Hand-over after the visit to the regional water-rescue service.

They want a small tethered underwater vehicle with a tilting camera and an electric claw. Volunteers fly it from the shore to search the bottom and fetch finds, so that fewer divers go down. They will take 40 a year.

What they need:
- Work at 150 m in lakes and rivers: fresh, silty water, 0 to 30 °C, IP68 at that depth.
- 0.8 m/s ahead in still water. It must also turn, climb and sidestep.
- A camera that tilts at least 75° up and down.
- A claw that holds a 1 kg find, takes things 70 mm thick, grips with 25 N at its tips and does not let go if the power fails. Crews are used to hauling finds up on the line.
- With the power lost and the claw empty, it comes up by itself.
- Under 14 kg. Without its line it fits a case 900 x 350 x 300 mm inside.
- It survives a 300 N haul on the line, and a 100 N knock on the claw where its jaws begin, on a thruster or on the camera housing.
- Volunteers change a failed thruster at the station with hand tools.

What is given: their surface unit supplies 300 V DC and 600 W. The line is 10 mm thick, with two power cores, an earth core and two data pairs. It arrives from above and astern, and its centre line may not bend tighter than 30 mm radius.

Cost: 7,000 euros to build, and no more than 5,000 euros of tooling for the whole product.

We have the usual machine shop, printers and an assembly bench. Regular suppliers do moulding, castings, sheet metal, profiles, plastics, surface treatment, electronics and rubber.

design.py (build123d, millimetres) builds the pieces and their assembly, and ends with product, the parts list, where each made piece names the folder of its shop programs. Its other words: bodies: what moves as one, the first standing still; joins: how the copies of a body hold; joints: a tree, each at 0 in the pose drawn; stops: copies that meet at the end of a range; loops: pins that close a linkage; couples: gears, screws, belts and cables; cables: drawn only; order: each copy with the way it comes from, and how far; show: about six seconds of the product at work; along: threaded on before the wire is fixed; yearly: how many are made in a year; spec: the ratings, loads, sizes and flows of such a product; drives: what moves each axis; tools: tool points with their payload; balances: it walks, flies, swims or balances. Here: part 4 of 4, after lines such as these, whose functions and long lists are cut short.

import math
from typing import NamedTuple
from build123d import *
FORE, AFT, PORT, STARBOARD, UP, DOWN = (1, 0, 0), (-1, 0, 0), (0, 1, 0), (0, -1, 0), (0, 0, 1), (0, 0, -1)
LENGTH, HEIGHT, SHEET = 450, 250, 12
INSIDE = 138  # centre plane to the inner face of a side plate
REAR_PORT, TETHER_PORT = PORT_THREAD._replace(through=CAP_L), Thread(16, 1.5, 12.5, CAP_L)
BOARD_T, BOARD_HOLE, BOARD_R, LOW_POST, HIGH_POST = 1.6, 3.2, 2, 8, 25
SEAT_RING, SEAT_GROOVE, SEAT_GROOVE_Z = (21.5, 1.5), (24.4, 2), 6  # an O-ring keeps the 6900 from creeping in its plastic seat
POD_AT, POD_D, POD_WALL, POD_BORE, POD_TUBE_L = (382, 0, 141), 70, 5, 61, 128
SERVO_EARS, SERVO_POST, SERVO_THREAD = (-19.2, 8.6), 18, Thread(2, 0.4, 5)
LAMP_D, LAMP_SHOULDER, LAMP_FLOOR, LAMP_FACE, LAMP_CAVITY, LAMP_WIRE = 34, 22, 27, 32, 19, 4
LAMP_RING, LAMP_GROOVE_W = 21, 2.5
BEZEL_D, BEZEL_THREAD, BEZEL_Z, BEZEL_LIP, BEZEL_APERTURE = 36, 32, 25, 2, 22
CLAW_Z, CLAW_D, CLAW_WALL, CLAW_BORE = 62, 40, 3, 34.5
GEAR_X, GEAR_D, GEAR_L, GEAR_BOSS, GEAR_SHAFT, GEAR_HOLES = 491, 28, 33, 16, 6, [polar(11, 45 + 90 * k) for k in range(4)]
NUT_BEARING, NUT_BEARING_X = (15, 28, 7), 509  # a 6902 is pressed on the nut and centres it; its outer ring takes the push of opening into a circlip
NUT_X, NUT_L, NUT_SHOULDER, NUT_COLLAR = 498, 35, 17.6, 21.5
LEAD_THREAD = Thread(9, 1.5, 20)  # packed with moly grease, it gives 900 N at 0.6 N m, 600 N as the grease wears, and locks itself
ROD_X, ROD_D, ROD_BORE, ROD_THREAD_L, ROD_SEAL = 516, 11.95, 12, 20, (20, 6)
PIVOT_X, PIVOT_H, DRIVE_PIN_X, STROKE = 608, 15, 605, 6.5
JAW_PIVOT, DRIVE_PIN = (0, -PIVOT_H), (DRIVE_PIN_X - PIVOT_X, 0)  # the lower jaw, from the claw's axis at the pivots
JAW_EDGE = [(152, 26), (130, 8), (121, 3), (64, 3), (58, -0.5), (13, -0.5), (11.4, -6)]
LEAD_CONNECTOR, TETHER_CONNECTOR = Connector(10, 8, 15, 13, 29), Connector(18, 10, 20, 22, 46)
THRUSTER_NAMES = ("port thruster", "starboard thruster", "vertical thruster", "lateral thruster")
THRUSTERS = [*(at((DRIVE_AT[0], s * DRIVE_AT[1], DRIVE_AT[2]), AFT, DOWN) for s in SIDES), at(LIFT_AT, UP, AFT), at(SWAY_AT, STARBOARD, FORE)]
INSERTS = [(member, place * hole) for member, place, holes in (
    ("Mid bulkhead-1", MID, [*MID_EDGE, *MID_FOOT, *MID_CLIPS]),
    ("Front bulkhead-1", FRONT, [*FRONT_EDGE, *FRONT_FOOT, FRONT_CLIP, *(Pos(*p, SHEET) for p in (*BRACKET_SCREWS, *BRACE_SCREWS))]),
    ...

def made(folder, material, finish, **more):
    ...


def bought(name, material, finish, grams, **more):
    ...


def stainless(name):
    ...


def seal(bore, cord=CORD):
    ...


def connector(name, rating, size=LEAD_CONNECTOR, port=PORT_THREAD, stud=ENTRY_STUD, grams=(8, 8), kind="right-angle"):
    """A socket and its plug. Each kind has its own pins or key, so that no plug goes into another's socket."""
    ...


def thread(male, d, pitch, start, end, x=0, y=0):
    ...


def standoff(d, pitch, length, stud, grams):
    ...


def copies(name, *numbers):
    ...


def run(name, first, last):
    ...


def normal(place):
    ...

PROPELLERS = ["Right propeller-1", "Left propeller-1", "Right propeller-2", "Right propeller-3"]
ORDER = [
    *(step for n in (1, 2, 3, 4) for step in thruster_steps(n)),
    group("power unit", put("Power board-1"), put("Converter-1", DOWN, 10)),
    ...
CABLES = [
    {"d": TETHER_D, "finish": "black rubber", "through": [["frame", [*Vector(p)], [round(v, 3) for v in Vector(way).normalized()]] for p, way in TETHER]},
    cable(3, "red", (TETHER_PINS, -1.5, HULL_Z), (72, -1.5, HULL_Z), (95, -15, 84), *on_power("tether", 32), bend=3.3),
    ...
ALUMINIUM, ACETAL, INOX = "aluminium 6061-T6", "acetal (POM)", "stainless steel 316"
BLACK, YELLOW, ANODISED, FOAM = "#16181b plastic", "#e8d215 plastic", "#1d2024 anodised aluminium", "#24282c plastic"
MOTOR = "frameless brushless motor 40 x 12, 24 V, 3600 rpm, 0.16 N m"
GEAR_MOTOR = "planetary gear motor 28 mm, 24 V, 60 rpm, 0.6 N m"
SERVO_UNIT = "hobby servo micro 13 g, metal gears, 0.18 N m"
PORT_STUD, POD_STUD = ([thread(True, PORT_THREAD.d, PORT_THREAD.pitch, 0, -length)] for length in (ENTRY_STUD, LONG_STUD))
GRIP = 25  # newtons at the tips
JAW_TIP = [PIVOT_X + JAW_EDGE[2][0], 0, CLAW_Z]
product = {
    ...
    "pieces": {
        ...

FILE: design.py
        "Lamp body": made("lamp_body", ALUMINIUM, "aluminium", threads=[thread(True, BEZEL_THREAD, 1, LAMP_SHOULDER + 2, LAMP_FACE)]),
        "Lamp bezel": made("lamp_bezel", ALUMINIUM, "aluminium", threads=[thread(False, BEZEL_THREAD, 1, 0, 6)]),
        "Lamp pane": made("lamp_pane", "acrylic", "clear"),
        "Lamp spacer": made("lamp_spacer", ACETAL, BLACK),
        "Claw rail": made("claw_rail", ACETAL, BLACK),
        "Claw clamp": made("claw_clamp", ACETAL, BLACK),
        "Root clamp": made("root_clamp", ACETAL, BLACK),
        "Claw brace": made("claw_brace", ALUMINIUM, ANODISED),
        "Claw tube": made("claw_tube", ALUMINIUM, ANODISED),
        "Tail plug": made("tail_plug", ALUMINIUM, ANODISED),
        "Rod gland": made("rod_gland", ALUMINIUM, ANODISED),
        "Motor mount": made("motor_mount", ALUMINIUM, "aluminium"),
        "Drive nut": made("drive_nut", "phosphor bronze", "bronze", threads=[thread(False, LEAD_THREAD.d, LEAD_THREAD.pitch, NUT_L, NUT_L - LEAD_THREAD.depth)]),
        "Push rod": made("push_rod", INOX, "stainless steel", threads=[thread(True, LEAD_THREAD.d, LEAD_THREAD.pitch, 0, ROD_THREAD_L)]),
        "Claw head": made("claw_head", ALUMINIUM, ANODISED),
        "Jaw": made("jaw", ACETAL, BLACK),
        "Crank": made("crank", INOX, "stainless steel"),
        "Cheek": made("cheek", INOX, "stainless steel"),
        **{name: made("jaw_pin", INOX, "stainless steel") for name in ("Jaw pin", "Drive pin")},  # from cold-drawn bar of 500 MPa
        "Screw pad": made("screw_pad", ACETAL, BLACK),
        "Stator": bought(MOTOR, "laminated steel and copper", "copper", 80),
        "Rotor": bought(MOTOR, "steel ring with neodymium magnets", "nickel", 23),
        "Inner magnet": bought("ring magnet 18 x 9 x 20, sintered NdFeB N42, 8 poles", "neodymium", "nickel", 29),
        "Outer magnet": bought("ring magnet 33 x 26 x 20, sintered NdFeB N42, 8 poles, epoxy-coated", "neodymium, epoxy-coated", "dark grey paint", 48),
        **{f"{name} bearing {ring}": {"bought": f"BEARING {size}"} for name, size in (("Tail", 685), ("Cone", 6900), ("Nut", 6902)) for ring in ("inner", "outer")},
        **{f"Thrust bearing {part}": bought("thrust ball bearing 51102, 15 x 28 x 9", "bearing steel 100Cr6", "steel", grams) for part, grams in (("inner", 9.1), ("balls", 6), ("outer", 8.9))},
        "Hub bush": bought("flanged plain bush 8 x 10 x 5.5, flange 15, for use under water", "PPS with solid lubricant", "dark grey plastic", 0.4),  # takes up 0.1 % of water
        "Cradle bush": bought("flanged plain bush 4 x 5.5 x 4, flange 9.5, plastic", "filled pa6 with solid lubricant", "dark grey plastic", 0.1),
        "Nozzle insert": {"bought": "INSERT M4x8"},
        "Frame insert": {"bought": "INSERT M5x10"},
        "Claw gearbox": bought(GEAR_MOTOR, "steel and zinc", "steel", 85.8, threads=[thread(False, 3, 0.5, 0, -5, *p) for p in GEAR_HOLES]),
        "Claw motor": bought(GEAR_MOTOR, "zinc steel", "grey zinc steel", 85),
        "Claw motor shaft": bought(GEAR_MOTOR, "steel C45", "steel", 5.3),
        "Servo case": bought(SERVO_UNIT, "pa6, glass-filled", "black plastic", 12.7),
        "Servo output": bought(SERVO_UNIT, "brass", "brass", 0.7, threads=[thread(False, 2, 0.4, 13.8, 9.3)]),
        # Under water the pod's wall is a cylinder lens of 9 dioptres. The lens's small pupil of 0.7 mm, focused midway between the two foci, keeps the blur to 3.3 mrad, or 1.5 video lines.
        "Camera": bought("colour board camera 32 x 32 with M12 lens 2.8 mm f/4, 5 V 1 W", "FR4 and glass", "black plastic", 16),
        "LED module": bought("LED module 18 mm with driver, 24 V 6 W", "aluminium", "white", 2),
        "Converter": bought("isolated DC-DC converter module, 300 V to 24 V, 600 W", "moulded epoxy and copper", "black plastic", 29),
        "Gap pad": bought("self-adhesive thermal gap pad 23 x 48 x 1, 3 W/(m K)", "silicone", "grey rubber", 3),
        "Driver pad": bought("self-adhesive thermal gap pad 14 x 14 x 1, 3 W/(m K)", "silicone", "grey rubber", 0.5),
        "Leak probe": bought("self-adhesive sponge leak probe 12 x 10 x 7", "FR4 and cellulose", "yellow", 0.5),
        "Splice": bought("solder sleeve splice for 0.75 mm2, 2.6 x 12", "PVDF and solder", "clear", 0.1),
        "Motor plug": bought("in-line plug and socket, 2 poles, 3 A, keyed", "pa6 and brass", "white plastic", 1.2),
        "Lamp fork": bought("moulded underwater T splice for 6 mm cable", "copper in polyurethane", "black rubber", 5),
        "Lead tie": bought("cable tie 4.8 x 370, nylon, 220 N", "pa6", "black plastic", 2.6, flexible=True),
        **{name: bought("toothed lock washer DIN 6798 A, M4", INOX, "stainless steel", 0.2) for name in ("Earth washer", "Anode washer")},
        "Bond washer": bought("countersunk toothed lock washer DIN 6798 V, M3", INOX, "stainless steel", 0.05),
        "Axle washer": bought("large washer ISO 7093, M4, 12 x 1", INOX, "stainless steel", 0.8),
        "Earth tag": bought("crimp ring terminal M4, red, 0.5-1.5 mm2", "copper, tinned", "tin", 0.64),
        "Depth sensor": bought("depth sensor 30 bar, M10 x 1, I2C, 3.3 V", INOX, "stainless steel", 17, threads=PORT_STUD),
        "Penetrator": bought("compression cable gland M10 x 1 for 6 mm cable, 60 bar", "anodised aluminium", ANODISED, 7, threads=PORT_STUD),
        **connector("Lead", "3 pins, 8 A"), **connector("Pod", "5 pins, 3 A"), **connector("Lamp", "2 pins, key A, 3 A"), **connector("Claw", "2 pins, key B, 3 A"),
        **connector("Tether", "8 pins with leading earth, 600 V, 5 A", TETHER_CONNECTOR, TETHER_PORT, 10, (24, 20), "straight"),
        "Vent plug": bought("vacuum test plug M10 x 1", "anodised aluminium", ANODISED, 6, threads=PORT_STUD),
        "Pod penetrator": bought("compression cable gland M10 x 1 x 20 for 6 mm cable, 60 bar", "anodised aluminium", ANODISED, 9, threads=POD_STUD),
        "Pod vent plug": bought("vacuum test plug M10 x 1 x 20", "anodised aluminium", ANODISED, 8, threads=POD_STUD),
        "Anode": bought("sacrificial bar anode 80 x 16 x 12, for fresh water", "magnesium", "grey zinc", 25),
        "Tether sleeve": bought("cable grip sleeve for two 10 mm cables", "polyurethane rubber", YELLOW, 17),
        "Lead clip": bought("nylon P-clip 6 mm, 12 wide, M5, black", "pa6", "black plastic", 0.8, flexible=True),
        "Rod seal": bought("hydraulic rod seal 12 x 20 x 5, polyurethane u-cup, 400 bar", "polyurethane 93 shore a", "blue", 0.96),
        "Bore circlip": bought("bore circlip DIN 472 28 x 1.2, groove 29.4 x 1.3", "spring steel", "blackened spring steel", 1.8, flexible=True),
        "Low standoff": standoff(3, 0.5, LOW_POST, 6, 1.7),
        "High standoff": standoff(3, 0.5, HIGH_POST, 6, 5.5),
        "Servo standoff": standoff(2, 0.4, SERVO_POST, 4, 2),
        "Hull seal": seal(78), "Cone seal": seal(38), "Pod seal": seal(56), "Claw seal": seal(30.5),  # stretched 2.5 to 3.5 % into their grooves, and drawn as they lie there
        "Lamp seal": seal(LAMP_RING), "Rod ring": seal(ROD_BORE), "Seat ring": seal(*SEAT_RING), "Port seal": seal(11, 1.5), "Tether seal": seal(17, 1.5),
        # Screws that end in metal or an insert get medium thread locker, which is not listed as a join; those of earth, hull and anode go in bare, on toothed washers
        **{name: stainless(size) for size, names in {
            "ISO7380 M3x6": ["Board screw"], "ISO7380 M3x8": ["Gearbox screw"], "ISO7380 M3x12": ["Collar screw"], "ISO7380 M4x8": ["Axle screw"], "ISO7380 M4x10": ["Earth screw"],
            "ISO7380 M4x12": ["Head screw", "Pod screw"], "ISO7380 M4x14": ["Tray screw"], "ISO7380 M4x20": ["Foot screw", "Thruster screw", "Anode screw"], "ISO7380 M4x30": ["Jaw screw"],
            "ISO7380 M5x10": ["Lock screw"], "ISO7380 M5x12": ["Brace screw", "Short clip screw"], "ISO7380 M5x14": ["Bracket screw"], "ISO7380 M5x20": ["Frame screw", "Float screw", "Weight screw"],
            "ISO7380 M5x22": ["Clip screw", "Bow screw"], "ISO7380 M5x25": ["Lamp screw", "Rail screw", "Root screw"], "ISO7380 M5x35": ["Anchor screw"], "ISO7380 M5x60": ["Clamp screw"],
            "ISO10642 M3x8": ["Hull screw", "Tube screw", "Mount screw"], "ISO10642 M5x14": ["Keel screw"], "ISO4762 M2x6": ["Servo screw"],
            "ISO4026 M4x25": ["Rail set screw"], "TAPPING 2.2x6.5": ["Camera screw"], "ISO7040 M5": ["Clip nut", "Clamp nut"],
            "DIN137 M4": ["Earth spring washer"], "DIN6799 6": ["Pin clip", "Drive pin clip"], "ISO2338 4x12": ["Pivot pin"], "ISO2338 3x12": ["Lamp dowel"], "ISO2338 3x20": ["Axle pin"],
        }.items() for name in names},
    },
    "bodies": {
        "frame": ["Side plate-1"],
        **{name: [PROPELLERS[k], *copies("Hub bush", 2 * k + 1, 2 * k + 2), *(f"{part}-{k + 1}" for part in ("Outer magnet", "Hub ring", "Inner magnet", "Rotor shaft", "Rotor", "Tail bearing inner", "Cone bearing inner"))]
           for k, name in enumerate(THRUSTER_NAMES)},
        "camera": ["Cradle-1", "Servo output-1", "Servo screw-3", "Cradle bush-1", "Camera-1", *run("Camera screw", 1, 4)],
        "drive nut": ["Drive nut-1", "Claw motor shaft-1", "Nut bearing inner-1", "Thrust bearing inner-1", "Thrust bearing balls-1"],
        "push rod": ["Push rod-1", "Drive pin-1", "Drive pin clip-1"],
        "lower jaw": ["Jaw-1", "Crank-1", "Cheek-1", *run("Jaw screw", 1, 3)],
        "upper jaw": ["Jaw-2", "Crank-2", "Cheek-2", *run("Jaw screw", 4, 6)],
    },
    "joins": [
        *([f"{a}-{n}", f"{b}-{n}", how] for n in (1, 2, 3, 4) for a, b, how in (
            ("Stator", "Motor can", "glue"), ("Rotor", "Rotor shaft", "glue"), ("Inner magnet", "Rotor shaft", "glue"), ("Outer magnet", "Inner magnet", "magnet"),
            ("Tail bearing inner", "Rotor shaft", "press"), ("Cone bearing inner", "Rotor shaft", "press"),
            ("Wear sleeve", "Thruster cone", "press"), ("Propeller axle", "Thruster cone", "press"), ("Axle pin", "Thruster cone", "press"))),
        *([f"Cone bearing outer-{n}", f"Seat ring-{n}", "press"] for n in (1, 2, 3, 4)),  # the squeezed O-ring grips the outer ring, and the balls locate it
        *([part, propeller, "glue"] for n, propeller in enumerate(PROPELLERS, 1) for part in (f"Outer magnet-{n}", f"Hub ring-{n}", *copies("Hub bush", 2 * n - 1, 2 * n))),
        *([f"Nozzle insert-{n}", f"Nozzle-{(n + 1) // 2}", "press"] for n in range(1, 9)),  # knurled, and pressed in hot
        *([f"Frame insert-{n}", member, "press"] for n, (member, _) in enumerate(INSERTS, 1)),
        *([pad, "Tray-1", "glue"] for pad in ("Gap pad-1", *run("Driver pad", 1, 4), "Leak probe-1")),
        *([f"LED module-{n}", f"Lamp body-{n}", "glue"] for n in (1, 2)),
        *([f"Lamp dowel-{n}", f"Lamp spacer-{n}", "press"] for n in (1, 2)),
        *([ring, "Drive nut-1", "press"] for ring in ("Nut bearing inner-1", "Thrust bearing inner-1")),
        *(["Lead tie-1", bound, "tie"] for bound in ("Hull tube-1", "Lamp fork-1")),
        ["Converter-1", "Power board-1", "solder"], ["Pivot pin-1", "Pod cap-2", "press"], ["Cradle bush-1", "Cradle-1", "glue"],
    ],
    "joints": [
        *({"name": name, "type": "hinge", "on": "frame", "moves": name, "at": place.position, "axis": normal(place)} for name, place in zip(THRUSTER_NAMES, THRUSTERS)),
        {"name": "camera tilt", "type": "hinge", "on": "frame", "moves": "camera", "at": POD_AT, "axis": STARBOARD, "range": [-90, 90]},
        {"name": "claw", "type": "slide", "on": "frame", "moves": "push rod", "at": [DRIVE_PIN_X, 0, CLAW_Z], "axis": FORE, "range": [0, STROKE]},
        {"name": "drive nut", "type": "hinge", "on": "frame", "moves": "drive nut", "at": [NUT_BEARING_X, 0, CLAW_Z], "axis": FORE},
        {"name": "lower jaw", "type": "hinge", "on": "frame", "moves": "lower jaw", "at": [PIVOT_X, 0, CLAW_Z - PIVOT_H], "axis": PORT, "range": [0, 24.5]},
        {"name": "upper jaw", "type": "hinge", "on": "frame", "moves": "upper jaw", "at": [PIVOT_X, 0, CLAW_Z + PIVOT_H], "axis": STARBOARD, "range": [0, 24.5]},
    ],
    "stops": [{"joint": "claw", "at": end, "between": ["Drive pin-1", "Claw head-1"]} for end in (0, STROKE)],
    "loops": [{"between": [name, "push rod"], "at": [DRIVE_PIN_X, 0, CLAW_Z], "axis": PORT, "type": "slot", "along": [DRIVE_PIN[0], 0, s * PIVOT_H]} for name, s in (("lower jaw", 1), ("upper jaw", -1))],
    "couples": [{"follows": "drive nut", "drive": "claw", "ratio": -360 / LEAD_THREAD.pitch, "between": ["Drive nut-1", "Push rod-1"]}],
    "drives": [
        *({"joint": name, "by": [f"Stator-{k + 1}", f"Rotor-{k + 1}"], "rated": 0.16, "peak": 0.3, "speed": 21600} for k, name in enumerate(THRUSTER_NAMES)),
        {"joint": "camera tilt", "by": ["Servo case-1", "Servo output-1"], "rated": 0.06, "peak": 0.18, "speed": 60},
        {"joint": "claw", "by": ["Claw gearbox-1", "Claw motor shaft-1"], "rated": 600, "peak": 900, "speed": 1.5},
    ],
    "tools": [{"on": "Claw head-1", "at": JAW_TIP, "payload_kg": 1}],
    "balances": True,
    # Supply. The surface unit feeds the tether from an isolated winding, with an insulation monitor that trips on a leak to earth; its latching stop button cuts that line, and so all drives.
    #   300 V, 2.2 A: two cores of the tether, by a 630 V plug of their own kind to the power board's fuse and converter. A third core earths the rear cap at its own screw; toothed washers bond tube, front cap and anode to it.
    #   24 V, 25 A: the converter, by five fused outlets of the power board to the four drivers (4 A rated, limited to 5.5 A each) and the control board (2 A): 18 A rated. The control board holds the four drivers to 18 A together, so it is 20 A at most.
    #   5 V, 2 A and 3.3 V, 0.3 A: regulators on the control board.
    # Each thruster: a sensorless driver board of its own (8 A peak in the phases), through a lead of three 0.75 mm2 cores.
    #   Its signal lead carries wake, fault and I2C, by which the control board sets its start and limits, commands its speed and reads its current.
    # Claw motor: a 24 V bridge on the control board, through the claw lead. It is limited to the rated 0.35 A, or 0.6 N m; the processor reads the current, and stops the motor 0.2 s after it stalls.
    # Tilt servo (5 V, pulse) and camera (5 V, video with its own return): the pod socket, through the pod lead. A balanced driver sends the video up the tether's second pair.
    # Lamps: 24 V, 0.25 A each, dimmed by a MOSFET on the control board, through the forked lamp lead.
    # Depth sensor (3.3 V, I2C) and leak probe: by their own leads. Compass and gyro are on the control board. Commands: RS-485 on the tether's first pair, with its screen as reference.
    # A TVS array beside the tether's socket clamps each of the two pairs.
    # On the control board each use has a socket of its own size, so that no two leads can be swapped but the four alike signal leads.
    "cables": CABLES,
    "order": ORDER,
    "show": [
        {"move": {"port thruster": 1080, "starboard thruster": -1080, "camera tilt": 50}, "seconds": 1.5, "light": True},
        {"move": {"vertical thruster": 1080, "lateral thruster": 720, "camera tilt": -50, "claw": STROKE}, "seconds": 2},
        {"move": {"port thruster": 1800, "starboard thruster": -1800, "camera tilt": -15}, "seconds": 1},
        {"move": {"claw": 0, "vertical thruster": 0, "lateral thruster": 0}, "seconds": 2},
    ],
    # With its leads, 5.07 litres of foam at 200 kg/m3 and four trim weights it lies level and is 0.09 kg lighter than the fresh water it displaces, so it rises without power.
    # Four weights less or four more shift that by 0.13 kg, which covers the foam's scatter of 0.1 kg.
    "spec": {
        "grams": 9900, "size": [None, 2 * (INSIDE + SHEET) + 5.5, HEIGHT], "volts": 300, "watts": 600, "ip": 68,
        "work": [{"drive": "claw", "by": "motor", "out": "lower jaw", "travel": 24, "newtons": GRIP * JAW_EDGE[0][0], "rated": 600}],
        "loads": [{"on": "Tether anchor-1", "newtons": 300, "way": AFT}, {"on": "Claw head-1", "newtons": 100, "way": UP}],
    },
}
